We need our own NEMA 23 stepper motor for the routers, belt printers and handling machines we sell, about 200,000 a year. It has to turn endlessly either way in 200 full steps a turn, with no position sensor. Our drivers regulate 2.8 A a phase from 24 V. With both phases on I want at least 1 N m of holding torque, and at least 0.4 N m left at 600 rpm. Some motors ride on a gantry, so keep it under 800 g and no more than 65 mm long behind the mounting face.

It bolts into existing machines: a 56.4 mm square flange, four 5.1 mm holes on a 47.14 mm square, and a pilot 38.1 mm across and 1.6 mm high. Fitters drop M5 cap screws (8.5 mm heads) in from the motor's side with a straight key. Our pulleys and couplings want a 6.35 mm shaft (+0/-0.013) ending 27.4 mm from the face, with a flat 17 mm long that leaves 5.71 mm across. The cable ends in a four-way wire-to-board plug, 2.5 mm pitch, for 0.64 mm square pins, 3 A, with two locking nubs. It must plug straight into the motor, on one side, and the motor's half of that connection may stand no more than 8 mm proud of the square.

Belts pull sideways with up to 75 N, 20 mm out from the face. Screws load the shaft with 15 N along its axis, either way, and it mustn't shift under that. The motors sit dry under the machine's covers in air up to 40 °C. The case should stay below 90 °C when the motor stands all day at full current.

**Design reasoning**

**Getting 200 steps out of a 56 mm square**

Two phases give four steps per magnetic pitch, so 200 steps need 50 pitches round the rotor. A plain magnet ring would need 100 poles. On a 35 mm rotor each would be 1.1 mm wide, and most of its flux would leak straight to its neighbours. I take a hybrid rotor instead: one magnet, magnetised along the axis, between two toothed steel cores. All 50 teeth of one core are north and all of the other south, and the cores stand half a tooth (3.6°) apart. The fine pitch is then stamped in steel, and the magnet is a plain bought ring of NdFeB, 33 across and 1.8 thick.

The stator has eight poles with five teeth each at the same 7.2° pitch. Neighbouring poles lie 45° apart, which is 6.25 pitches, so switching from one phase to the other moves the rotor a quarter pitch, 1.8°.

The outside is the next choice. An aluminium tube round the stator would look tidy, but a 2 mm wall inside 56.4 leaves only 0.9 mm of the 2.9 mm steel yoke outside the slots. The yoke carries half the flux of a 6.2 mm pole, so it needs about 3 mm. The laminations therefore form the outside themselves, clamped between two end bells. Their corners are cut back 9.3 mm over the whole length, so an M5 head has 0.4 mm to spare beside the body and the key goes in straight.

I could use all 65 mm of length. Each millimetre of stack costs about 17 g in stator, rotor and copper, so ten more would bring 700 g to about 870. I stay at 54.6 mm: 11 rear bell, 32.8 stator, 10.8 front bell.

**Turns, heat and speed**

The slots take a coil 5.6 mm wide and about 4.5 mm thick. I choose 24 turns of 0.8 mm wire, four coils to a phase. With a mean turn of about 97 mm that is 9.3 m of wire, or 0.32 ohm, and both phases lose 2 × 2.8² × 0.32 = 5 W. Twice the turns in half the wire section would give 1.28 ohm and 20 W. The case has about 0.015 m² outside the mounting face and sheds roughly 0.15 W/K, so 20 W means a rise of over 130 K. It would also quadruple the inductance, and so cost torque at 600 rpm.

Few turns need a small air gap. 24 × 2.8 = 67 ampere-turns over 0.05 mm could drive 1.7 T, enough to saturate the teeth; over 0.1 mm it is half that. So the gap is 0.05, and much of the design serves to keep it.

The copper fills 48% of the coil's section. Between the coils I keep a 2.5 mm lane for a 2 mm winding needle. An epoxy coat lines the slots. Moulded nylon insulators cover only the stack's ends, where they carry the coil ends; the rear one also guides the wire from coil to coil.

**Keeping 0.05 mm**

Both bells have a spigot of 35.1 js6 that enters the stator's own bore, 35.1 H5. No third part stands between the bearing seats and the teeth. Each bell's seat, spigot and joint face are turned in one chucking, with the seat held within a 0.02 zone. The stator bore is honed after winding and varnishing, and the rotor's teeth are ground on the shaft between its centres. The diameters alone give a gap of 0.050 to 0.061.

Bushes would need running clearance and would wear into this gap, so I use two shielded 608 ball bearings. A wave washer 0.3 thick behind the rear one, squeezed from 1.5 to 0.6 mm, pushes with about 62 N (55 N at 0.7, in proportion to deflection). The force runs through the rear bearing, the shaft and the front bearing to the front bell's shoulder.

**Shaft and rotor**

The shaft is stainless 303, because a magnetic shaft would short the two cores. A 12 mm collar stops the first core when it is pressed on. The cores grip a 10.022 seat with 0.010 to 0.025 interference. The bearings sit against turned shoulders, so the rotor stack's length has no part in the preload.

The belt load bends the shaft hardest where it steps down to 6.35, level with the mounting face: 75 N × 20 mm over 25.1 mm³ is 60 MPa, before the notch effect of the 0.4 radius. The front bearing carries 75 × 68.7 / 44.2 = 117 N. Between the bearings the shaft bows by about 0.002 mm, a small share of the gap.

**Bringing four wires to one plug**

The phases end at four places round the ring. A 0.8 mm FR4 board with plain tracks takes them to four brass pins in a nylon socket. The rear bell's notch is open toward the stator, so the finished socket slides in with the wound stator. Its legs stand on the insulator and take the plug's push; its toes hook behind the bell's wall and take the pull. That keeps most of both off the solder joints.

**Making and assembling 200,000**

The volume pays for tools. The bells are die-cast in A380, with 1° draft outside and 2° in the coil room, hubs cored out, and only the working faces machined. Stator and rotor cores are stamped from 0.5 mm M400-50A and interlocked; their teeth, 0.8 wide, are over one and a half sheets. Insulators and socket are moulded in flame-retardant PA6, pins are stamped from strip, and the shaft is turned and ground. The tie screws are cold-headed and rolled from 23MnB4. Bearings, washer and magnet are bought.

The order is:

1. Put the insulators on the stator and wind the coils.
2. Press the pins into the socket and solder the board to them. Stake the board to the rear insulator, solder the wire ends, varnish, and hone the bore.
3. Press the first core on the shaft, glue the magnet on and press on the second core, turned over on the same index holes. Grind the teeth and press on the bearings.
4. Lay the washer in the rear bell, then add stator, rotor and front bell, and draw up four M3 screws with thread lock.
5. Magnetise the closed motor. Until then the rotor neither snaps to the stator nor collects chips.

At about 900 N a screw, friction in the joints holds 3,600 × 0.15 × 0.025 = 13.5 N m, ten times the motor's torque.

**Check against the brief**

- 200 steps, endless rotation: met by the tooth geometry.
- Holding torque of 1 N m: to be tested. I estimate 1.24 with both phases on, about 1.15 if the stacks carry flux poorly along the axis, and about 0.9 with one phase.
- 0.4 N m at 600 rpm: to be tested; I estimate 0.5.
- Driver, 2.8 A from 24 V: met, but at 0.32 ohm the motor must have a current-regulating driver.
- Mass under 800 g: met, 700 g calculated.
- Length up to 65 mm: met, 54.6. Socket up to 8 mm proud: met, 5.5.
- Flange, pilot, shaft end and screw access: met as drawn, with 56.4 square and four 5.1 holes on 47.14; 38.1 × 1.6; 6.35 +0/-0.013 ending 27.4 out, its 17 mm flat leaving 5.71; and 0.4 beside an 8.5 head.
- Plug: to be tested. The pocket and lock windows must be checked against the plug maker's drawing before the mould is cut. Its 3 A covers our 2.8, but the maker must confirm that beside a case at 83 °C.
- 75 N sideways: met for strength: 60 MPa × about 1.8 for the 0.4 radius = 108 MPa at the step, against a fatigue strength of some 240 MPa for 303. That the rotor stays clear of the stator with every limit at its worst is to be tested.
- 15 N along, without shift: met. Pull goes to a solid shoulder. Push works against the wave washer, and with the shaft pointing up the rotor's weight adds about 2 N to the 15. A washer 0.25 thick would give 36 N as drawn, but I estimate 17 N in the worst lot, which leaves nothing to spare. Stiffness grows with the cube of the thickness, so the 0.3 one gives 1.73 times as much: 62 N as drawn and 29 N in the worst lot, against 17.
- Case below 90 °C: to be tested. Hot copper loses about 6.4 W, which gives some 83 °C with no help from the mount.

The weak spot is the gap. With every run-out, fit and load at its limit at once, I estimate that 0.049 of the 0.05 is used, so those limits must be gauged in production. Heat isn't in that sum: at 83 °C the aluminium bearing seats open by about 0.007 a side, while the spigots lose their play in the stator's bore. That must be worked in before release, and the seat limits tightened if it closes the gap. A push of about 83 N on the shaft presses the washer flat after 0.3 mm; the rotor then still clears the bell by 0.5. The bearing shields are the only seals, which suits a motor under covers and no other. Taking the rotor out for service can weaken the magnet.

design.py (build123d, millimetres) builds the pieces and their assembly, and ends with product, the parts list, where each made piece names the folder of its shop programs. Its other words: bodies: what moves as one, the first standing still; joins: how the copies of a body hold; joints: a tree, each at 0 in the pose drawn; flexible: thin and springy; order: each copy with the way it comes from, and how far; show: about six seconds of the product at work; stands: false if it is held, hung or bolted down; mounted: what a wall, door or bench holds; set: formed after fitting; in_place: wound, tied or threaded where it sits; yearly: how many are made in a year; spec: the ratings, loads, sizes and flows of such a product; harnesses: wires and cables with their ends, holds and runs, cut to length; tolerances: datums, sizes and fits that matter, by piece.

FILE: design.py
"""NEMA 23 hybrid stepper motor: two phases, 200 steps a turn, 2.8 A a phase."""
from math import acos, cos, degrees, radians, sin, tan

from build123d import *


FRAME, PILOT_D, PILOT_H = 56.4, 38.1, 1.6
MOUNT_PITCH, MOUNT_HOLE = 47.14, 5.1
SHAFT_D, SHAFT_OUT, FLAT_L, TIP_CHAMFER = 6.35, 27.4, 17, 0.25
OVER_FLAT = 5.71

# Body
REAR_L, STACK_L, FRONT_L = 11, 32.8, 10.8
SIDE_W, RELIEF_R, SIDE_R, BACK_R = 37.8, 4, 2, 1
FLANGE_T, FLANGE_R, FACE_CHAMFER, PILOT_CHAMFER, EDGE = 4.8, 3, 0.3, 0.1, 0.2
DRAFT, MOULD_DRAFT = 1, 0.5  # on the sides of the bells and of the plastic pieces

# Inside of the bells
ROOM, REAR_FLOOR, FRONT_FLOOR, ROOM_DRAFT, CAST_R = 26.7, 1.8, 3.2, 2, 0.8  # ROOM: from the axis to the octagon's flats
HUB_D, HUB_SUNK, REGISTER_H = 36, 0.2, 1.7  # a register bears on three sheets, and enters before the wave washer is loaded
CORING_R, CORING_W, CORING_H, CORING_DRAFT, TAIL_ROOM, STEP_DRAFT = 14.3, 2.8, 8.4, 3, 27, 5
SEAT_D, FRONT_SEAT, SHOULDER_D, RECESS, SHAFT_HOLE = 22.005, 1, 17, 0.6, 9  # seat 22 H6 for a 608 bearing

# Tie screws: ISO M3 thread, a small domed head, hardened as class 8.8
TIE_UP, POCKET_W, POCKET_H = 32, 6.6, 2
HEAD_D, HEAD_H, HEAD_R, SLOT = 5, 1.8, 1.6, 1
TIE_D, TIE_PITCH, TIE_L, THREAD_L, SHANK_D = 3, 0.5, 48, 12, 2.68
TIE_ACROSS, TIE_HOLE, TAPPED, DRILLED = 50.6, 3.4, 8.6, 9.5

# Magnetic circuit
POLES, POLE_TEETH, ROTOR_TEETH, GROOVE_W = 8, 5, 50, 1.4
ROTOR_D, AIR_GAP, CORE_L, CORE_BORE, INDEX_D, INDEX_PITCH = 35, 0.05, 13, 10, 2.5, 22
YOKE, SHOE, POLE_W, MOUTH, SLOT_R = 25.3, 19.2, 6.2, 4.1, 0.5  # YOKE, SHOE: from the axis to the slot's outer and inner wall
MAGNET_D, MAGNET_BORE, MAGNET_T = 33, 10.2, 1.8
POLE_ANGLE, TOOTH_ANGLE = 360 / POLES, 360 / ROTOR_TEETH
BORE, POLE_R = ROTOR_D + 2 * AIR_GAP, (YOKE + SHOE) / 2
REGISTER_D = BORE  # js6, a transition fit: any play here comes off the air gap

# Insulators and winding
LINED = 0.25
WALL, SADDLE_H, SADDLE_R, LIP_H, LIP_W = 0.8, 1, 0.8, 6, 12.6
POST_OUT, POST_D, POST_DOWN, PEG_D, PEG_H, STAKE_D, STAKE_H, DIP_R, DIP_H = 23.8, 2.4, 3, 1.8, 2.4, 3, 1, 7, 1.6
TURNS, WIRE_D, AMPS, OHMS, VOLTS = 24, 0.8, 2.8, 0.32, 24  # amps and ohms of a phase; the driver's supply
BUILD, COIL_R, NEEDLE_GAP = 4.5, 5, 2.5  # copper fills 48% of a coil's section; the needle is 2 wide
EYE_W, COIL_W = POLE_W + 2 * LINED, YOKE - SHOE - 2 * LINED
RING_IN, RING_OUT = YOKE - LINED, YOKE - LINED + WALL

# Way of the wire behind the coils
COIL_BACK, RING_AT = REAR_L - SADDLE_H - BUILD, REAR_L - LIP_H  # from the back of the motor
COIL_ENDS = {"start": (20.8, 2, COIL_BACK), "finish": (23.2, -2, COIL_BACK)}  # from the axis, beside the pole's middle, from the back
UNDER_BOARD, START_OUT, START_AT, KNEE_AT, RISE = (24, -6, 6.1), 22.4, 10.3, 7.8, 0.25  # the first coil's finish, and the start of each phase
LANE, PAST_PEG, LEVELS = 25.4, 12, {"A": RING_AT - 0.7, "B": RING_AT - 2}  # the links run outside the pegs, phase B over phase A

# 608 bearings and their preload
BEARING_BORE, BEARING_D, BEARING_W, INNER_D, SHIELD_D, SHIELD_SUNK, SHIELD_GAP = 8, 22, 7, 12.5, 19.2, 0.3, 0.05
BALL_CIRCLE, BALL_D, RACE_R = 15, 3.97, 2
WASHER_D, WASHER_BORE, WASHER_T, WASHER_H, WASHER_GAP, WAVES = 21.5, 15.8, 0.3, 1.5, 0.6, 3

# Shaft inside the motor
JOURNAL_D, CORE_SEAT, COLLAR_D = 8.001, 10.022, 12  # journals 8 j5, core seat 10 r5
LEAD_IN, SEAT_LEAD, UNDERCUT_W, UNDERCUT_H, CENTRE_D, CENTRE_ANGLE = 0.4, 0.1, 1, 0.15, 2.2, 60
CENTRE_H = CENTRE_D / 2 / tan(radians(CENTRE_ANGLE / 2))

# Connector; its heights count from the top of the body
SOCKET_T, SOCKET_H, STEP_T, STEP_H, RIB_T, RIB_H = 6.6, 5.5, 0.7, 3, 0.2, 4.5
SOCKET_W, SOCKET_SUNK, RIB_W, RIB_PITCH, LEG_W, TOE, NOTCH_PLAY, CLEAR = 13.4, 1, 1, 11, 1.3, 0.8, 0.1, 0.3
CRUSH, CRUSH_W, CRUSH_PITCH = 0.1, 0.6, 15  # ribs that the closing bell flattens by CRUSH
PLUG_W, PLUG_T, PLUG_IN, KEY_W, KEY_H, PIN_OFF = 11.1, 4.3, 5.1, 1.5, 3.1, 0.5  # 4-way XH 2.5 plug, its contacts off centre toward the keys
LOCK_H, RAMP, RAMP_H, RAMP_ANGLE = 1.4, 0.3, 0.5, 35  # windows for the plug's lock nubs, and the ramps over them
PINS, PIN_PITCH, PIN, PIN_SEAT, PIN_KNEE, PIN_UP, PIN_BACK = 4, 2.5, 0.64, 0.6, 0.5, 6.4, 3.3
BARB, BARB_AT, BARB_L = 0.1, 1.4, 0.7

# Board
BOARD_T, BOARD_IN, BOARD_SHOULDER, BOARD_OUT, BOARD_ENDS, TONGUE_W, ROUTER_R = 0.8, 19.3, 26.1, 27.6, (-28, 35), 10.2, 0.8
PIN_Y, PIN_HOLE, PAD_HOLE, PEG_HOLE = 26.3, 1, 1.15, 1.9
PADS = {"A2": (23.7, 30.5), "A1": (21.4, 22.5), "B2": (21, 30), "B1": (21.4, -22.5)}  # in the order of the pins: radius, and angle from the top

# Limits that keep the air gap, the cores' grip and the preload, and NEMA's for the shaft end
SEAT_LIMITS, GROUND_LIMITS, OUTPUT_LIMITS = [-0.005, 0.008], [-0.003, 0.003], [-0.013, 0]  # on the sizes as drawn
SEAT_POSITION, STACK_LIMIT, SPAN_LIMIT = 0.02, 0.18, 0.05  # STACK_LIMIT: on each face of the stator

# Places along the axis, from the back of the motor
FACE_AT = REAR_L + STACK_L + FRONT_L
MIDDLE = REAR_L + STACK_L / 2
MAGNET_AT = MIDDLE - MAGNET_T / 2
CORES_AT = (MAGNET_AT - CORE_L, MAGNET_AT + MAGNET_T + CORE_L)  # their outer faces
BEARINGS_AT = (REAR_FLOOR + WASHER_GAP, FACE_AT - FRONT_SEAT - BEARING_W)
SOCKET_AT, BOARD_AT = 7.3, RING_AT - BOARD_T
SILL = SOCKET_AT - SOCKET_T / 2 - STEP_T
LEG_T, LEG_DOWN = SOCKET_AT + SOCKET_T / 2 - RING_AT, FRAME / 2 - RING_OUT

# Places along the shaft, from its rear end
COLLAR_END, SEAT_END, JOURNAL_L = (along - BEARINGS_AT[0] for along in (CORES_AT[0], BEARINGS_AT[1], FACE_AT))
SHAFT_L = JOURNAL_L + SHAFT_OUT
UNDERCUTS = [(JOURNAL_D, BEARING_W - UNDERCUT_W), (CORE_SEAT, COLLAR_END), (JOURNAL_D, SEAT_END)]

TIE_PLACES = GridLocations(TIE_ACROSS, TIE_UP, 2, 2).locations
MOUNT_PLACES = GridLocations(MOUNT_PITCH, MOUNT_PITCH, 2, 2).locations
POST_PLACES = PolarLocations(POST_OUT / cos(radians(POLE_ANGLE / 2)), POLES, 90 - POLE_ANGLE / 2).locations  # the first two carry the board
PIN_PLACES = [((k - (PINS - 1) / 2) * PIN_PITCH, PIN_Y) for k in range(PINS)]
PAD_PLACES = [Vector(0, r).rotate(Axis.Z, angle) for r, angle in PADS.values()]
KEY_PLACES = GridLocations((PINS - 1) * PIN_PITCH, 0, 2, 1).locations
ON_BASE, FLIP = (Align.CENTER, Align.CENTER, Align.MIN), Rot(0, 180, 0)


def lean(height, angle):
    return height * tan(radians(angle))


def drafted(sketch, start, end, angle):
    """A sketch extruded from one height to another, its sides leaning in by the draft angle."""
    base = Plane.XY.offset(start)
    with BuildPart() as prism:
        extrude(base * sketch, amount=end - start, dir=(0, 0, 1))
        draft(prism.faces().filter_by(Plane.XY, reverse=True), base, angle if end > start else -angle)
    return prism.part


def octagon(to_flat):
    with BuildSketch() as shape:
        RegularPolygon(to_flat, POLES, major_radius=False, rotation=POLE_ANGLE / 2)
    return shape.sketch


def body_outline():
    """The square, its corners relieved for the mounting screws."""
    with BuildSketch() as outline:
        Rectangle(FRAME, SIDE_W)
        Rectangle(SIDE_W, FRAME)
        fillet(outline.vertices().sort_by_distance((0, 0, 0))[:4], RELIEF_R)
        fillet(outline.vertices().sort_by_distance((0, 0, 0))[-8:], SIDE_R)
    return outline.sketch


def slots():
    """The eight winding slots between yoke, poles and shoes."""
    with BuildSketch() as shape:
        add(octagon(YOKE))
        add(octagon(SHOE), mode=Mode.SUBTRACT)
        with PolarLocations(POLE_R, POLES):
            Rectangle(2 * (YOKE - SHOE), POLE_W, mode=Mode.SUBTRACT)
        fillet(shape.vertices(), SLOT_R)
    return shape.sketch


def coil_room(rim, floor):
    """The hollow round a bell's hub that takes the coil ends."""
    hub_h = rim - HUB_SUNK - floor  # only the rim bears on the stack
    with BuildSketch() as mouth:
        add(octagon(ROOM))
        fillet(mouth.vertices(), SIDE_R)
    with BuildPart() as room:
        add(drafted(mouth.sketch, rim, floor, ROOM_DRAFT))
        with Locations((0, 0, floor)):
            Cone(HUB_D / 2 + lean(hub_h, ROOM_DRAFT), HUB_D / 2, hub_h, align=ON_BASE, mode=Mode.SUBTRACT)
            Cylinder(REGISTER_D / 2, rim, align=ON_BASE, mode=Mode.SUBTRACT)
        fillet(room.faces().sort_by(Axis.Z)[0].edges(), CAST_R)
    return room.part


def register(rim):
    """The spigot that centres a bell in the stator's bore."""
    with BuildPart() as spigot:
        with Locations((0, 0, rim)):
            Cylinder(REGISTER_D / 2, REGISTER_H, align=ON_BASE)
        chamfer(spigot.edges().sort_by(Axis.Z)[-1], EDGE)
    return spigot.part


def hub_hollows(rim, seat, outside):
    """Bearing seat, recess for the inner ring, shaft hole, and the ring that cores the hub out."""
    top, r, recess = rim + REGISTER_H, SEAT_D / 2, seat - RECESS
    with BuildPart() as hollows:
        with BuildSketch(Plane.XZ) as section:
            with Locations((CORING_R, top)):
                Trapezoid(CORING_W, CORING_H, 90 - CORING_DRAFT, rotation=180, align=(Align.CENTER, Align.MIN))
            fillet(section.vertices().group_by(Axis.Y)[0], CAST_R)
            Polygon((0, outside), (SHAFT_HOLE / 2, outside), (SHAFT_HOLE / 2 + EDGE, recess), (SHOULDER_D / 2 - RECESS, recess),
                    (SHOULDER_D / 2, seat), (r, seat), (r, top - EDGE), (r + EDGE, top), (0, top), align=None)
        revolve(axis=Axis.Z)
    return hollows.part


def notch():
    """The gap for the connector in the rear bell's wall, with reliefs for the pins' tails and for the toes."""
    with BuildSketch() as gap, Locations((0, ROOM)):
        Rectangle(SOCKET_W + 2 * NOTCH_PLAY, SOCKET_T)
    with BuildSketch() as step, Locations((0, YOKE)):
        RectangleRounded(TONGUE_W, 2 * (TAIL_ROOM - YOKE), CAST_R)
    with BuildSketch() as relief, Locations((0, ROOM)):
        RectangleRounded(SOCKET_W + 2 * (LEG_W + SIDE_R), SOCKET_T, SIDE_R, align=(Align.CENTER, Align.MAX))
    with BuildPart() as cut:
        add([drafted(shape.sketch, SILL, REAR_L, -ROOM_DRAFT) for shape in (gap, relief)])
        add(drafted(step.sketch, REAR_FLOOR, SILL, -STEP_DRAFT))
    return cut.part


def make_rear_bell():
    parting = REAR_L - EDGE
    with BuildPart() as bell:
        add(drafted(body_outline(), parting, 0, DRAFT))
        fillet(bell.faces().sort_by(Axis.Z)[0].edges(), BACK_R)
        add(drafted(body_outline(), parting, REAR_L, 45))
        add(register(REAR_L))
        add([coil_room(REAR_L, REAR_FLOOR), hub_hollows(REAR_L, REAR_FLOOR, 0)], mode=Mode.SUBTRACT)
        add(notch(), mode=Mode.SUBTRACT)
        with Locations((0, 0, REAR_L)), Locations(*TIE_PLACES):
            CounterBoreHole((TIE_D - TIE_PITCH) / 2, TIE_D / 2, TAPPED, DRILLED)
    return bell.part


def make_front_bell():
    parting = FLANGE_T - EDGE
    with BuildSketch() as flange:
        RectangleRounded(FRAME, FRAME, FLANGE_R)
    with BuildSketch() as pocket:  # for a screw's head, open to the side
        SlotCenterToCenter(POCKET_W, POCKET_W)
    with BuildPart() as bell:
        add(drafted(flange.sketch, parting, 0, DRAFT))
        chamfer(bell.faces().sort_by(Axis.Z)[0].edges(), FACE_CHAMFER)
        add(drafted(flange.sketch, parting, FLANGE_T, 45))
        add(drafted(body_outline(), parting, FRONT_L, DRAFT))
        chamfer(bell.faces().sort_by(Axis.Z)[-1].edges(), EDGE)
        with Locations((0, 0, -PILOT_H)):
            Cylinder(PILOT_D / 2, PILOT_H, align=ON_BASE)
        chamfer(bell.edges().sort_by(Axis.Z)[0], PILOT_CHAMFER)
        add(register(FRONT_L))
        add([coil_room(FRONT_L, FRONT_FLOOR), hub_hollows(FRONT_L, FRONT_SEAT, -PILOT_H)], mode=Mode.SUBTRACT)
        with GridLocations(TIE_ACROSS + POCKET_W, TIE_UP, 2, 2):
            add(drafted(pocket.sketch, 0, POCKET_H, ROOM_DRAFT), mode=Mode.SUBTRACT)
        with Locations(*TIE_PLACES):
            Hole(TIE_HOLE / 2)
        with Locations(*MOUNT_PLACES):
            Hole(MOUNT_HOLE / 2)
    return bell.part


def make_stator_core(bore=BORE):
    span = (POLE_TEETH - 2) * TOOTH_ANGLE
    with BuildPart() as core:
        with BuildSketch():
            add(body_outline())
            add(slots(), mode=Mode.SUBTRACT)
            Circle(bore / 2, mode=Mode.SUBTRACT)
            with PolarLocations(SHOE, POLES, POLE_ANGLE / 2):  # mouths for the winding needle
                Rectangle(YOKE - SHOE, MOUTH, mode=Mode.SUBTRACT)
            for pole in range(POLES):
                with PolarLocations(BORE / 2, POLE_TEETH - 1, pole * POLE_ANGLE - span / 2, span, endpoint=True):
                    Circle(GROOVE_W / 2, mode=Mode.SUBTRACT)
            with Locations(*TIE_PLACES):
                Circle(TIE_HOLE / 2, mode=Mode.SUBTRACT)
        extrude(amount=STACK_L)
    return core.part


def insulator(dips=()):
    """Carries the coil ends; z = 0 lies on the stack, and the posts' tips centre it in the corners of the slots."""
    with BuildSketch() as rim:
        add(octagon(RING_OUT))
        add(octagon(RING_IN), mode=Mode.SUBTRACT)
        with Locations(*POST_PLACES):
            Rectangle((POST_D + WALL) / 2, PEG_D, align=(Align.MIN, Align.CENTER))
    with BuildSketch() as lip, Locations((SHOE + LINED - WALL / 2, 0)):  # keeps the coil from the rotor
        Rectangle(WALL, LIP_W)
    with BuildPart() as saddle:
        with BuildSketch(Plane.YZ.offset(POLE_R)) as section:
            Rectangle(EYE_W, SADDLE_H, align=(Align.CENTER, Align.MIN))
            fillet(section.vertices().group_by(Axis.Y)[-1], SADDLE_R)
        extrude(amount=(COIL_W + WALL) / 2, both=True)
    with BuildPart() as frame:
        add(drafted(rim.sketch, 0, LIP_H, MOULD_DRAFT))
        for place in dips:
            with Locations(place * Pos(0, 0, LIP_H - DIP_H)):
                Cone(DIP_R - DIP_H, DIP_R, DIP_H, align=ON_BASE, mode=Mode.SUBTRACT)
        with PolarLocations(0, POLES):
            add(saddle.part)
            add(drafted(lip.sketch, 0, LIP_H, MOULD_DRAFT))
        with Locations(*POST_PLACES):
            Cone(POST_D / 2, POST_D / 2 - lean(LIP_H, MOULD_DRAFT), LIP_H, align=ON_BASE)
            Cone(POST_D / 2, POST_D / 2 - lean(POST_DOWN, STEP_DRAFT), POST_DOWN, rotation=(180, 0, 0), align=ON_BASE)
    return frame.part


def make_front_insulator():
    return insulator()


def make_rear_insulator(head_d=STAKE_D):
    """Six pegs lead the links from coil to coil, and two are heat-staked over the board. The rim dips where a link passes under the board."""
    with BuildPart() as frame:
        add(insulator(dips=POST_PLACES[1:2]))
        with Locations((0, 0, LIP_H)), Locations(*POST_PLACES[2:]):
            Cylinder(PEG_D / 2, PEG_H, align=ON_BASE)
        with Locations((0, 0, LIP_H)), Locations(*POST_PLACES[:2]):
            Cylinder(PEG_D / 2, BOARD_T, align=ON_BASE)
            with Locations((0, 0, BOARD_T)):
                Cylinder(head_d / 2, STAKE_H * (STAKE_D / head_d) ** 2, align=ON_BASE)
    return frame.part


def coil_side(out):
    """From a pole's middle to its coil's flank: the coil fills the slot but for the needle's gap."""
    return lean(out, POLE_ANGLE / 2) - NEEDLE_GAP / 2 / cos(radians(POLE_ANGLE / 2))


def make_coil():
    eye_l = STACK_L + 2 * SADDLE_H
    with BuildPart() as coil:
        for out in (-COIL_W / 2, COIL_W / 2):
            with BuildSketch(Plane.YZ.offset(out)):
                RectangleRounded(2 * coil_side(POLE_R + out), eye_l + 2 * BUILD, COIL_R)
        loft(ruled=True)
        with BuildSketch(Plane.YZ):
            RectangleRounded(EYE_W, eye_l, SADDLE_R)
        extrude(amount=COIL_W, both=True, mode=Mode.SUBTRACT)
    return coil.part


def make_shaft():
    """The collar stops the cores and takes the press's force; its back and the end of the core seat set the bearings' span."""
    with BuildPart() as shaft:
        Cylinder(JOURNAL_D / 2, JOURNAL_L, align=ON_BASE)
        chamfer(shaft.edges().filter_by(GeomType.CIRCLE), LEAD_IN)
        Cylinder(SHAFT_D / 2, SHAFT_L, align=ON_BASE)
        chamfer(shaft.edges().sort_by(Axis.Z)[-1], TIP_CHAMFER)
        fillet(shaft.edges().filter_by(GeomType.CIRCLE).sort_by_distance((0, 0, JOURNAL_L))[0], LEAD_IN)
        with BuildSketch(Plane.XZ):
            Polygon((0, BEARING_W), (COLLAR_D / 2, BEARING_W), (COLLAR_D / 2, COLLAR_END), (CORE_SEAT / 2, COLLAR_END),
                    (CORE_SEAT / 2, SEAT_END - LEAD_IN), (CORE_SEAT / 2 - SEAT_LEAD, SEAT_END), (0, SEAT_END), align=None)
        revolve(axis=Axis.Z)
        for d, start in UNDERCUTS:
            add(Pos(0, 0, start) * ring(COLLAR_D, d - 2 * UNDERCUT_H, UNDERCUT_W), mode=Mode.SUBTRACT)
        with Locations(Pos(), Pos(0, 0, SHAFT_L) * FLIP):  # centres, on which the shaft and later the whole rotor are ground
            Cone(CENTRE_D / 2, 0, CENTRE_H, align=ON_BASE, mode=Mode.SUBTRACT)
        with Locations((0, OVER_FLAT - SHAFT_D / 2, SHAFT_L)):
            Box(SHAFT_D, SHAFT_D, FLAT_L, align=(Align.CENTER, Align.MIN, Align.MAX), mode=Mode.SUBTRACT)
    return shaft.part


def make_rotor_core(outside=ROTOR_D, bore=CORE_BORE):
    """The holes for the press's index pins lie a quarter tooth off a groove: the second core, turned over, stands half a tooth further round."""
    with BuildPart() as core:
        with BuildSketch():
            Circle(outside / 2)
            Circle(bore / 2, mode=Mode.SUBTRACT)
            with PolarLocations(ROTOR_D / 2, ROTOR_TEETH, TOOTH_ANGLE / 4):
                Circle(GROOVE_W / 2, mode=Mode.SUBTRACT)
            with GridLocations(0, INDEX_PITCH, 1, 2):
                Circle(INDEX_D / 2, mode=Mode.SUBTRACT)
        extrude(amount=CORE_L)
    return core.part


def ring(outside, bore, length):
    with BuildPart() as plain:
        Cylinder(outside / 2, length, align=ON_BASE)
        Hole(bore / 2)
    return plain.part


def make_magnet():
    """Magnetised along the axis: one core is all north, the other, half a tooth further round, all south."""
    return ring(MAGNET_D, MAGNET_BORE, MAGNET_T)


def make_bearing_inner_ring():
    with BuildPart() as inner:
        add(ring(INNER_D, BEARING_BORE, BEARING_W))
        with Locations((0, 0, BEARING_W / 2)):
            Torus(BALL_CIRCLE / 2, RACE_R, mode=Mode.SUBTRACT)
    return inner.part


def make_bearing_outer_ring():
    with BuildPart() as outer:
        add(ring(BEARING_D, INNER_D + 2 * SHIELD_GAP, BEARING_W))
        with Locations((0, 0, BEARING_W / 2)):
            Torus(BALL_CIRCLE / 2, BALL_D / 2)  # the row of balls
        with Locations((0, 0, 0), (0, 0, BEARING_W)):
            Cylinder(SHIELD_D / 2, 2 * SHIELD_SUNK, mode=Mode.SUBTRACT)
    return outer.part


def make_wave_washer():
    """An open ring at its free height; seat and bearing squeeze it to WASHER_GAP. Pressed flat, it stops the rotor short of the bell."""
    swing = (WASHER_H - WASHER_T) / 2
    with BuildPart() as washer:
        for angle in range(35, 390, 10):
            with BuildSketch(Plane.XZ.rotated((0, 0, angle))), Locations(((WASHER_D + WASHER_BORE) / 4, swing * cos(radians(WAVES * angle)))):
                Rectangle((WASHER_D - WASHER_BORE) / 2, WASHER_T)
        loft()
    return washer.part


def make_tie_screw():
    with BuildPart() as screw:
        Cylinder(HEAD_D / 2, HEAD_H, align=ON_BASE)
        fillet(screw.edges().sort_by(Axis.Z)[-1], HEAD_R)
        with Locations((0, 0, -TIE_L)):
            Cylinder(SHANK_D / 2, TIE_L, align=ON_BASE)
            Cylinder(TIE_D / 2, THREAD_L, align=ON_BASE)
        fillet(screw.edges().filter_by(GeomType.CIRCLE).sort_by_distance((0, 0, 0))[0], EDGE)
        chamfer(screw.edges().sort_by(Axis.Z)[0], LEAD_IN)
        with Locations((0, 0, HEAD_H)):
            Box(HEAD_D, SLOT, 2 * SLOT, mode=Mode.SUBTRACT)
    return screw.part


def plug_room():
    """The plug's pocket and two keyways for its ribs, all chamfered at the mouth; each keyway ends in a ramp for a lock nub."""
    with BuildSketch() as pocket:
        Rectangle(PLUG_W, PLUG_T)
    with BuildSketch() as keyway, Locations((0, SOCKET_T / 2)):
        Rectangle(KEY_W, PLUG_T)
    with BuildSketch() as ramp:
        Rectangle(KEY_W - 2 * lean(KEY_H, MOULD_DRAFT), PLUG_T / 2 + RAMP, align=(Align.CENTER, Align.MIN))
    with BuildPart() as room:
        for shape, places, depth in ((pocket, [Pos()], PLUG_IN), (keyway, KEY_PLACES, KEY_H)):
            with Locations(*places):
                add(drafted(shape.sketch, SOCKET_H - LEAD_IN, SOCKET_H - depth, MOULD_DRAFT))
                add(drafted(shape.sketch, SOCKET_H - LEAD_IN, SOCKET_H, -45))
        with Locations(*KEY_PLACES):
            add(drafted(ramp.sketch, SOCKET_H - KEY_H, SOCKET_H - KEY_H - RAMP_H, RAMP_ANGLE))
    return room.part


def lock_windows():
    """Cored from below; the plug's nubs snap under the bars that stay between windows and keyways."""
    with BuildPart() as windows, Locations((0, PLUG_T / 2 - RAMP, -SOCKET_SUNK)), Locations(*KEY_PLACES):
        Box(KEY_W, (SOCKET_T - PLUG_T) / 2 + STEP_T + RAMP, SOCKET_SUNK + SOCKET_H - PLUG_IN + LOCK_H, align=(Align.CENTER, Align.MIN, Align.MIN))
    return windows.part


def tongue_room():
    """The recess for the board's tongue, between the two heels that bear on the bell's sill."""
    with BuildPart() as room, Locations((0, LEG_T - SOCKET_T / 2, -SOCKET_SUNK)):
        Box(TONGUE_W + 2 * CLEAR, RING_AT - SILL, BOARD_OUT + CLEAR + SOCKET_SUNK - FRAME / 2, align=(Align.CENTER, Align.MIN, Align.MIN))
    return room.part


def make_connector_housing():
    """z = 0 is level with the top of the body; +y faces the back of the motor. Crush ribs hold it in the notch, against the sill and on the insulator."""
    toe_y, rib_in = (LEG_T - SOCKET_T) / 2, CRUSH_W * sin(radians(45)) - CRUSH
    wall = ROOM + lean(SOCKET_AT - toe_y - SILL, ROOM_DRAFT) - FRAME / 2
    in_notch = [(along, SOCKET_W + 2 * (NOTCH_PLAY + lean(along - SILL, ROOM_DRAFT) - rib_in)) for along in (SILL + LEG_W, REAR_L - LEG_W)]
    with BuildSketch() as shell:
        Rectangle(SOCKET_W, SOCKET_T)
    with BuildSketch() as step, Locations((0, SOCKET_T / 2)):
        Rectangle(SOCKET_W, 2 * STEP_T)
    with BuildSketch() as rib:
        Rectangle(RIB_W, SOCKET_T + 2 * RIB_T)
    with BuildPart() as housing:
        add(drafted(shell.sketch, -SOCKET_SUNK, SOCKET_H, MOULD_DRAFT))
        add(drafted(step.sketch, -SOCKET_SUNK, STEP_H, MOULD_DRAFT))
        with GridLocations(RIB_PITCH, 0, 2, 1):
            add(drafted(rib.sketch, -SOCKET_SUNK, RIB_H, MOULD_DRAFT))
        add([plug_room(), lock_windows(), tongue_room()], mode=Mode.SUBTRACT)
        with Locations((0, toe_y, -LEG_DOWN)):
            with GridLocations(SOCKET_W - LEG_W, 0, 2, 1):  # legs stand on the insulator and take the plug's push
                Box(LEG_W, LEG_T, LEG_DOWN - SOCKET_SUNK, align=ON_BASE)
            with GridLocations(SOCKET_W + LEG_W, 0, 2, 1):  # toes behind the bell's wall take its pull
                Box(LEG_W, LEG_T, TOE, align=ON_BASE)
        with Locations((0, toe_y, wall - rib_in)), GridLocations(CRUSH_PITCH, 0, 2, 1):
            Box(CRUSH_W, LEG_T - CRUSH_W, CRUSH_W, rotation=(-ROOM_DRAFT, 45, 0))
        for along, apart in (*in_notch, (REAR_L - rib_in, RIB_PITCH)):
            with Locations((0, SOCKET_AT - along, -SOCKET_SUNK / 2)), GridLocations(apart, 0, 2, 1):
                Box(CRUSH_W, CRUSH_W, SOCKET_SUNK, rotation=(0, 0, 45))
        with Locations((0, PIN_OFF)), GridLocations(PIN_PITCH, 0, PINS, 1):
            Box(PIN_SEAT, PIN_SEAT, SOCKET_H, mode=Mode.SUBTRACT)
    return housing.part


def pin_outline():
    """The corners of the flat, pointed L, as (back, up), from the middle of its knee. Two barbs bite into the housing's floor."""
    h, flank, point = PIN / 2, PIN, PIN / 4
    side = [(h, BARB_AT), (h + BARB, BARB_AT), (h, BARB_AT + BARB_L), (h, PIN_UP - flank), (point, PIN_UP)]
    return [(-h, -h), (PIN_BACK - flank, -h), (PIN_BACK, -point), (PIN_BACK, point), (PIN_BACK - flank, h),
            (h, h), *side, *[(-back, up) for back, up in reversed(side)]]


def make_contact_pin():
    with BuildPart() as pin:
        with BuildSketch() as flat:
            Polygon(*pin_outline(), align=None)
            fillet(flat.vertices().sort_by_distance((0, 0, 0))[:2], PIN_KNEE)
        extrude(amount=PIN / 2, both=True)
    return pin.part


def make_board():
    with BuildPart() as board:
        with BuildSketch() as outline:
            Polygon((0, 0), *[Vector(0, FRAME).rotate(Axis.Z, angle) for angle in BOARD_ENDS], align=None)
            add(octagon(BOARD_SHOULDER), mode=Mode.INTERSECT)
            Rectangle(TONGUE_W, BOARD_OUT, align=(Align.CENTER, Align.MIN))
            Circle(BOARD_IN, mode=Mode.SUBTRACT)
            fillet(outline.vertices().sort_by(Axis.Y)[:-2], ROUTER_R)
            for places, hole in ((PIN_PLACES, PIN_HOLE), (PAD_PLACES, PAD_HOLE), (POST_PLACES[:2], PEG_HOLE)):
                with Locations(*places):
                    Circle(hole / 2, mode=Mode.SUBTRACT)
        extrude(amount=BOARD_T)
    return board.part


def at(along, turn=0):
    """A place on the motor's axis: z toward the shaft end, y toward the connector."""
    return Location(Plane.YZ.offset(along)) * Pos(0, FRAME / 2) * Rot(0, 0, turn)


def on_pole(k, out, side, along):
    """A point by pole k; pole 1 is on top, and side counts toward the pole before."""
    return (at(along, 90 - (k - 1) * POLE_ANGLE) * Pos(out, side)).position


def lead(k, spot, toward, rise=0):
    """The wire as it leaves coil k at a spot by its pole."""
    start = on_pole(k, *spot)
    return {"on": f"Coil-{k}", "by": "lead", "at": start, "out": (toward - start).normalized() - (rise, 0, 0)}


def pad(net, out):
    return {"board": "Board-1", "ref": f"J{list(PADS).index(net) + 2}", "out": out, "after": "@connector"}


def varnished(k, side=0):
    """Where a wire lies on the insulator's rim behind pole k, outside the needle's way."""
    spot, further = (on_pole(k, LANE, side - step, LEVELS["A"]) for step in (0, 1))
    return {f"rim{k}": {"by": "glue", "on": "Rear insulator-1", "at": spot, "along": further - spot}}


def phase(name, first, lengths, way_out, holds):
    """One wire round four like coils, finish to finish and start to start, so that their poles are north and south in turn."""
    last, (r, angle) = first + POLES - 2, PADS[f"{name}1"]
    knee = on_pole(1 - angle / POLE_ANGLE, r, 0, KNEE_AT)  # the slack under the board
    ends = {"in": pad(f"{name}1", FRONT), f"start{first}": lead(first, (START_OUT, coil_side(START_OUT), START_AT), knee),
            f"start{last}": lead(last, COIL_ENDS["start"], way_out[1]), "out": pad(f"{name}2", [-0.25, -0.8, -0.6])}
    runs = {f"{name}1": ["in", lengths[0], knee, f"start{first}"]}
    for k, end, (before, after) in zip(range(first, last, 2), ("finish", "start", "finish"), lengths[1:]):
        near, far = [on_pole(k + 1, LANE, PAST_PEG, LEVELS[name])], on_pole(k + 1, LANE, -PAST_PEG, LEVELS[name])
        ends |= {f"{end}{k}": lead(k, COIL_ENDS[end], near[0], RISE), f"{end}{k + 2}": lead(k + 2, COIL_ENDS[end], far, RISE)}
        if k == 1:  # this link leaves through the dip under the board
            near = [on_pole(2, LANE + (POST_D - PEG_D) / 2, side, RING_AT + DIP_H / 2) for side in (PAST_PEG, DIP_R)]
            ends["finish1"] = lead(1, UNDER_BOARD, near[0])
        holds |= varnished(k + 1)
        runs[f"{name} link {k}"] = [f"{end}{k}", before, *near, f"rim{k + 1}", after, far, f"{end}{k + 2}"]
    runs[f"{name}2"] = [f"start{last}", *way_out, "out"]
    return {"name": f"Phase {name}", "after": f"Coil-{last}", "ends": ends, "holds": holds, "runs": [{"via": run, "dressed": True} for run in runs.values()],
            "wires": [[net, f"{run[0]}.1", f"{run[-1]}.1", "0.5 mm2 enamel orange", AMPS] for net, run in runs.items()]}


def bell_limits(rim):
    """The bearing seat runs true to rim and register."""
    spigot, seat = [REGISTER_D / 2, 0, rim + REGISTER_H / 2], [SEAT_D / 2, 0, rim / 2]
    return {"datums": [[(ROOM + FRAME / 2) / 2, 0, rim], spigot],
            "features": [{"at": spigot, "size": "js6"}, {"at": seat, "size": SEAT_LIMITS, "position": SEAT_POSITION}]}


FLAT_TURN = -degrees(acos(2 * OVER_FLAT / SHAFT_D - 1))  # one edge of the flat lies on top
COIL_PLACES = [at(MIDDLE, 90 - k * POLE_ANGLE) * Pos(POLE_R, 0) for k in range(POLES)]

if __name__ == "__main__":
    coil, core, screw, pin = make_coil(), make_rotor_core(), make_tie_screw(), make_contact_pin()
    inner, outer = make_bearing_inner_ring(), make_bearing_outer_ring()
    assembly = Compound(children=[
        at(0) * make_rear_bell(),  # Rear bell-1
        at(REAR_L) * make_stator_core(),  # Stator core-1
        at(FACE_AT) * FLIP * make_front_bell(),  # Front bell-1
        *[at(FACE_AT - POCKET_H) * place * screw for place in TIE_PLACES],  # Tie screw
        at(REAR_L) * FLIP * make_rear_insulator(),  # Rear insulator-1
        at(REAR_L + STACK_L) * make_front_insulator(),  # Front insulator-1
        *[place * coil for place in COIL_PLACES],  # Coil
        at(BOARD_AT) * make_board(),  # Board-1
        Location((SOCKET_AT, 0, FRAME), (0, 0, 90)) * make_connector_housing(),  # Connector housing-1
        *[at(SOCKET_AT - PIN_OFF) * Pos(x, y) * Rot(0, 90, 0) * pin for x, y in PIN_PLACES],  # Contact pin
        at(BEARINGS_AT[0], FLAT_TURN) * make_shaft(),  # Shaft-1
        at(CORES_AT[0]) * core,  # Rotor core-1
        at(CORES_AT[1]) * FLIP * core,  # Rotor core-2
        at(MAGNET_AT) * make_magnet(),  # Magnet-1
        *[at(along) * inner for along in BEARINGS_AT],  # Bearing inner ring
        *[at(along) * outer for along in BEARINGS_AT],  # Bearing outer ring
        at(REAR_FLOOR + WASHER_GAP / 2) * make_wave_washer(),  # Wave washer-1
    ])

FRONT, BACK = [1, 0, 0], [-1, 0, 0]
COILS = [f"Coil-{k + 1}" for k in range(POLES)]
CONTACTS = [f"Contact pin-{k + 1}" for k in range(PINS)]
SCREWS = [f"Tie screw-{k + 1}" for k in range(len(TIE_PLACES))]
STEP = TOOTH_ANGLE / 4

product = {
    "name": "NEMA 23 stepper motor",
    "yearly": 200000,
    "pieces": {
        "Rear bell": {"folder": "rear_bell", "material": "aluminium A380", "finish": "#909495 aluminium",
                      "threads": [{"male": False, "d": TIE_D, "pitch": TIE_PITCH, "from": p.position + (0, 0, REAR_L),
                                   "to": p.position + (0, 0, REAR_L - TAPPED)} for p in TIE_PLACES]},
        "Front bell": {"folder": "front_bell", "material": "aluminium A380", "finish": "#909495 aluminium"},
        "Stator core": {"folder": "stator_core", "material": "electrical steel M400-50A", "finish": "black paint"},  # the outside only
        "Tie screw": {"folder": "tie_screw", "material": "bolt steel 23MnB4", "finish": "nickel",
                      "threads": [{"male": True, "d": TIE_D, "pitch": TIE_PITCH, "from": [0, 0, THREAD_L - TIE_L], "to": [0, 0, -TIE_L]}]},
        "Rear insulator": {"folder": "rear_insulator", "material": "PA6 V0", "finish": "white plastic", "set": True},
        "Front insulator": {"folder": "front_insulator", "material": "PA6 V0", "finish": "white plastic"},
        "Coil": {"folder": "coil", "material": "copper winding", "finish": "copper"},
        "Board": {"folder": "board", "material": "FR4", "finish": "green plastic"},
        "Connector housing": {"folder": "connector_housing", "material": "PA6 V0", "finish": "#828282 plastic"},
        "Contact pin": {"folder": "contact_pin", "material": "brass C260", "finish": "tin"},
        "Shaft": {"folder": "shaft", "material": "stainless steel 303", "finish": "#aca49d stainless steel"},
        "Rotor core": {"folder": "rotor_core", "material": "electrical steel M400-50A", "finish": "steel"},
        "Magnet": {"bought": "ring magnet NdFeB N42SH 33 x 10.2 x 1.8, unmagnetised", "material": "magnet NdFeB", "finish": "nickel"},
        "Bearing inner ring": {"bought": "BEARING 608"},
        "Bearing outer ring": {"bought": "BEARING 608"},
        "Wave washer": {"bought": "wave spring washer 15.8 x 21.5 x 0.3 for a 22 bore, three waves, 1.5 free, 55 N at 0.7",
                        "material": "spring steel", "finish": "blackened steel", "flexible": True},
    },
    "tolerances": {
        "Rear bell": bell_limits(REAR_L),
        "Front bell": bell_limits(FRONT_L),
        "Stator core": {"features": [{"at": [BORE / 2, 0, STACK_L / 2], "size": "H5"},
                                     *[{"at": [POLE_R, 0, z], "place": STACK_LIMIT} for z in (0, STACK_L)]]},
        "Rotor core": {"features": [{"at": [0, 0, CORE_L / 2], "d": d, "size": size} for d, size in ((CORE_BORE, "H6"), (ROTOR_D, "h5"))]},
        "Shaft": {"datums": [[CORE_SEAT / 2, 0, SEAT_END / 2], [COLLAR_D / 2 - EDGE, 0, BEARING_W]],
                  "features": [*[{"at": [JOURNAL_D / 2, 0, start + BEARING_W / 2], "size": GROUND_LIMITS} for start in (0, SEAT_END)],
                               {"at": [CORE_SEAT / 2, 0, SEAT_END / 2], "size": GROUND_LIMITS},
                               {"at": [SHAFT_D / 2, 0, SHAFT_L - FLAT_L], "size": OUTPUT_LIMITS},
                               {"at": [(JOURNAL_D + CORE_SEAT) / 4, 0, SEAT_END], "place": SPAN_LIMIT}]},
    },
    "bodies": {"stator": ["Stator core-1"],
               "rotor": ["Shaft-1", "Rotor core-1", "Rotor core-2", "Magnet-1", "Bearing inner ring-1", "Bearing inner ring-2"]},
    "joins": [*[[f"{piece}-{k}", "Shaft-1", "press"] for piece in ("Rotor core", "Bearing inner ring") for k in (1, 2)],
              *[["Magnet-1", f"Rotor core-{k}", "glue"] for k in (1, 2)],
              *[[coil, f"{end} insulator-1", "glue"] for coil in COILS for end in ("Rear", "Front")],  # wound tight and varnished
              *[[screw, "Rear bell-1", "glue"] for screw in SCREWS],  # screwed in with a thread lock that can be undone
              *[[pin, "Connector housing-1", "press"] for pin in CONTACTS],  # barbed
              *[[pin, "Board-1", "solder"] for pin in CONTACTS],
              ["Rear insulator-1", "Board-1", "stake"],
              ["Connector housing-1", "Rear bell-1", "press"]],  # on its crush ribs
    "joints": [{"name": "shaft", "type": "hinge", "on": "stator", "moves": "rotor", "at": at(MIDDLE).position, "axis": FRONT}],
    "harnesses": [
        phase("A", 1, (5, (16, 24), (24, 20), (20, 24)),
              [19, on_pole(8, LANE, PAST_PEG, LEVELS["A"]), "rim8", 10, on_pole(8, 24, -2, BOARD_AT - 0.7)], varnished(8, 5)),
        phase("B", 2, (5, (20, 24), (24, 21), (20, 24)), [7, on_pole(8, 20.6, -1.8, BOARD_AT - 0.9)], {})],
    "order": [
        {"group": "connector", "steps": [
            {"put": ["Connector housing-1"]},
            {"put": CONTACTS, "from": [0, 0, -1], "travel": 12},
            {"put": ["Board-1"], "from": BACK, "travel": 10}]},
        {"group": "wound stator", "steps": [
            {"put": ["Stator core-1"]},
            {"put": ["Rear insulator-1"], "from": BACK, "travel": 10},
            {"put": ["Front insulator-1"], "from": FRONT, "travel": 10},
            {"put": COILS, "in_place": "wound"},
            {"put": ["@connector"], "from": BACK, "travel": 15}]},  # staked, soldered and varnished; then the bore is honed
        {"group": "rotor", "steps": [
            {"put": ["Shaft-1"]},
            *[{"put": [copy], "from": FRONT, "travel": 75} for copy in ("Rotor core-1", "Magnet-1", "Rotor core-2")],  # then the teeth are ground
            {"put": ["Bearing inner ring-1", "Bearing outer ring-1"], "from": BACK, "travel": 15},
            {"put": ["Bearing inner ring-2", "Bearing outer ring-2"], "from": FRONT, "travel": 45}]},
        {"put": ["Rear bell-1"]},
        {"put": ["Wave washer-1"], "from": FRONT, "travel": 15},
        {"put": ["@wound stator"], "from": FRONT, "travel": 20},
        {"put": ["@rotor"], "from": FRONT, "travel": 60},
        {"put": ["Front bell-1"], "from": FRONT, "travel": 45},
        {"put": SCREWS, "from": FRONT, "travel": 85}],  # the closed motor is then magnetised
    "show": [*[{"move": {"shaft": k * 25 * STEP}, "seconds": 0.5} for k in range(1, 5)],
             {"move": {"shaft": 720}, "seconds": 2, "steady": True}, {"move": {"shaft": 0}, "seconds": 2}],
    # Volts are the supply of the current-regulating driver, watts the copper loss at rest; running, it takes up to about 45 W
    "spec": {"size": [FACE_AT + SHAFT_OUT, FRAME, FRAME + SOCKET_H], "grams": 700, "volts": VOLTS, "watts": round(2 * AMPS**2 * OHMS),
             "mates": [["Front bell-1", "NEMA 23 motor"]],
             "loads": [{"joint": "shaft", "newton_metres": 1.2},
                       {"on": "Shaft-1", "newtons": 75, "way": [0, 0, -1], "at": at(FACE_AT + 20).position},
                       {"on": "Shaft-1", "newtons": 15, "way": BACK, "at": at(FACE_AT + SHAFT_OUT).position}]},
    "stands": False,
    "mounted": ["Front bell-1"],
}
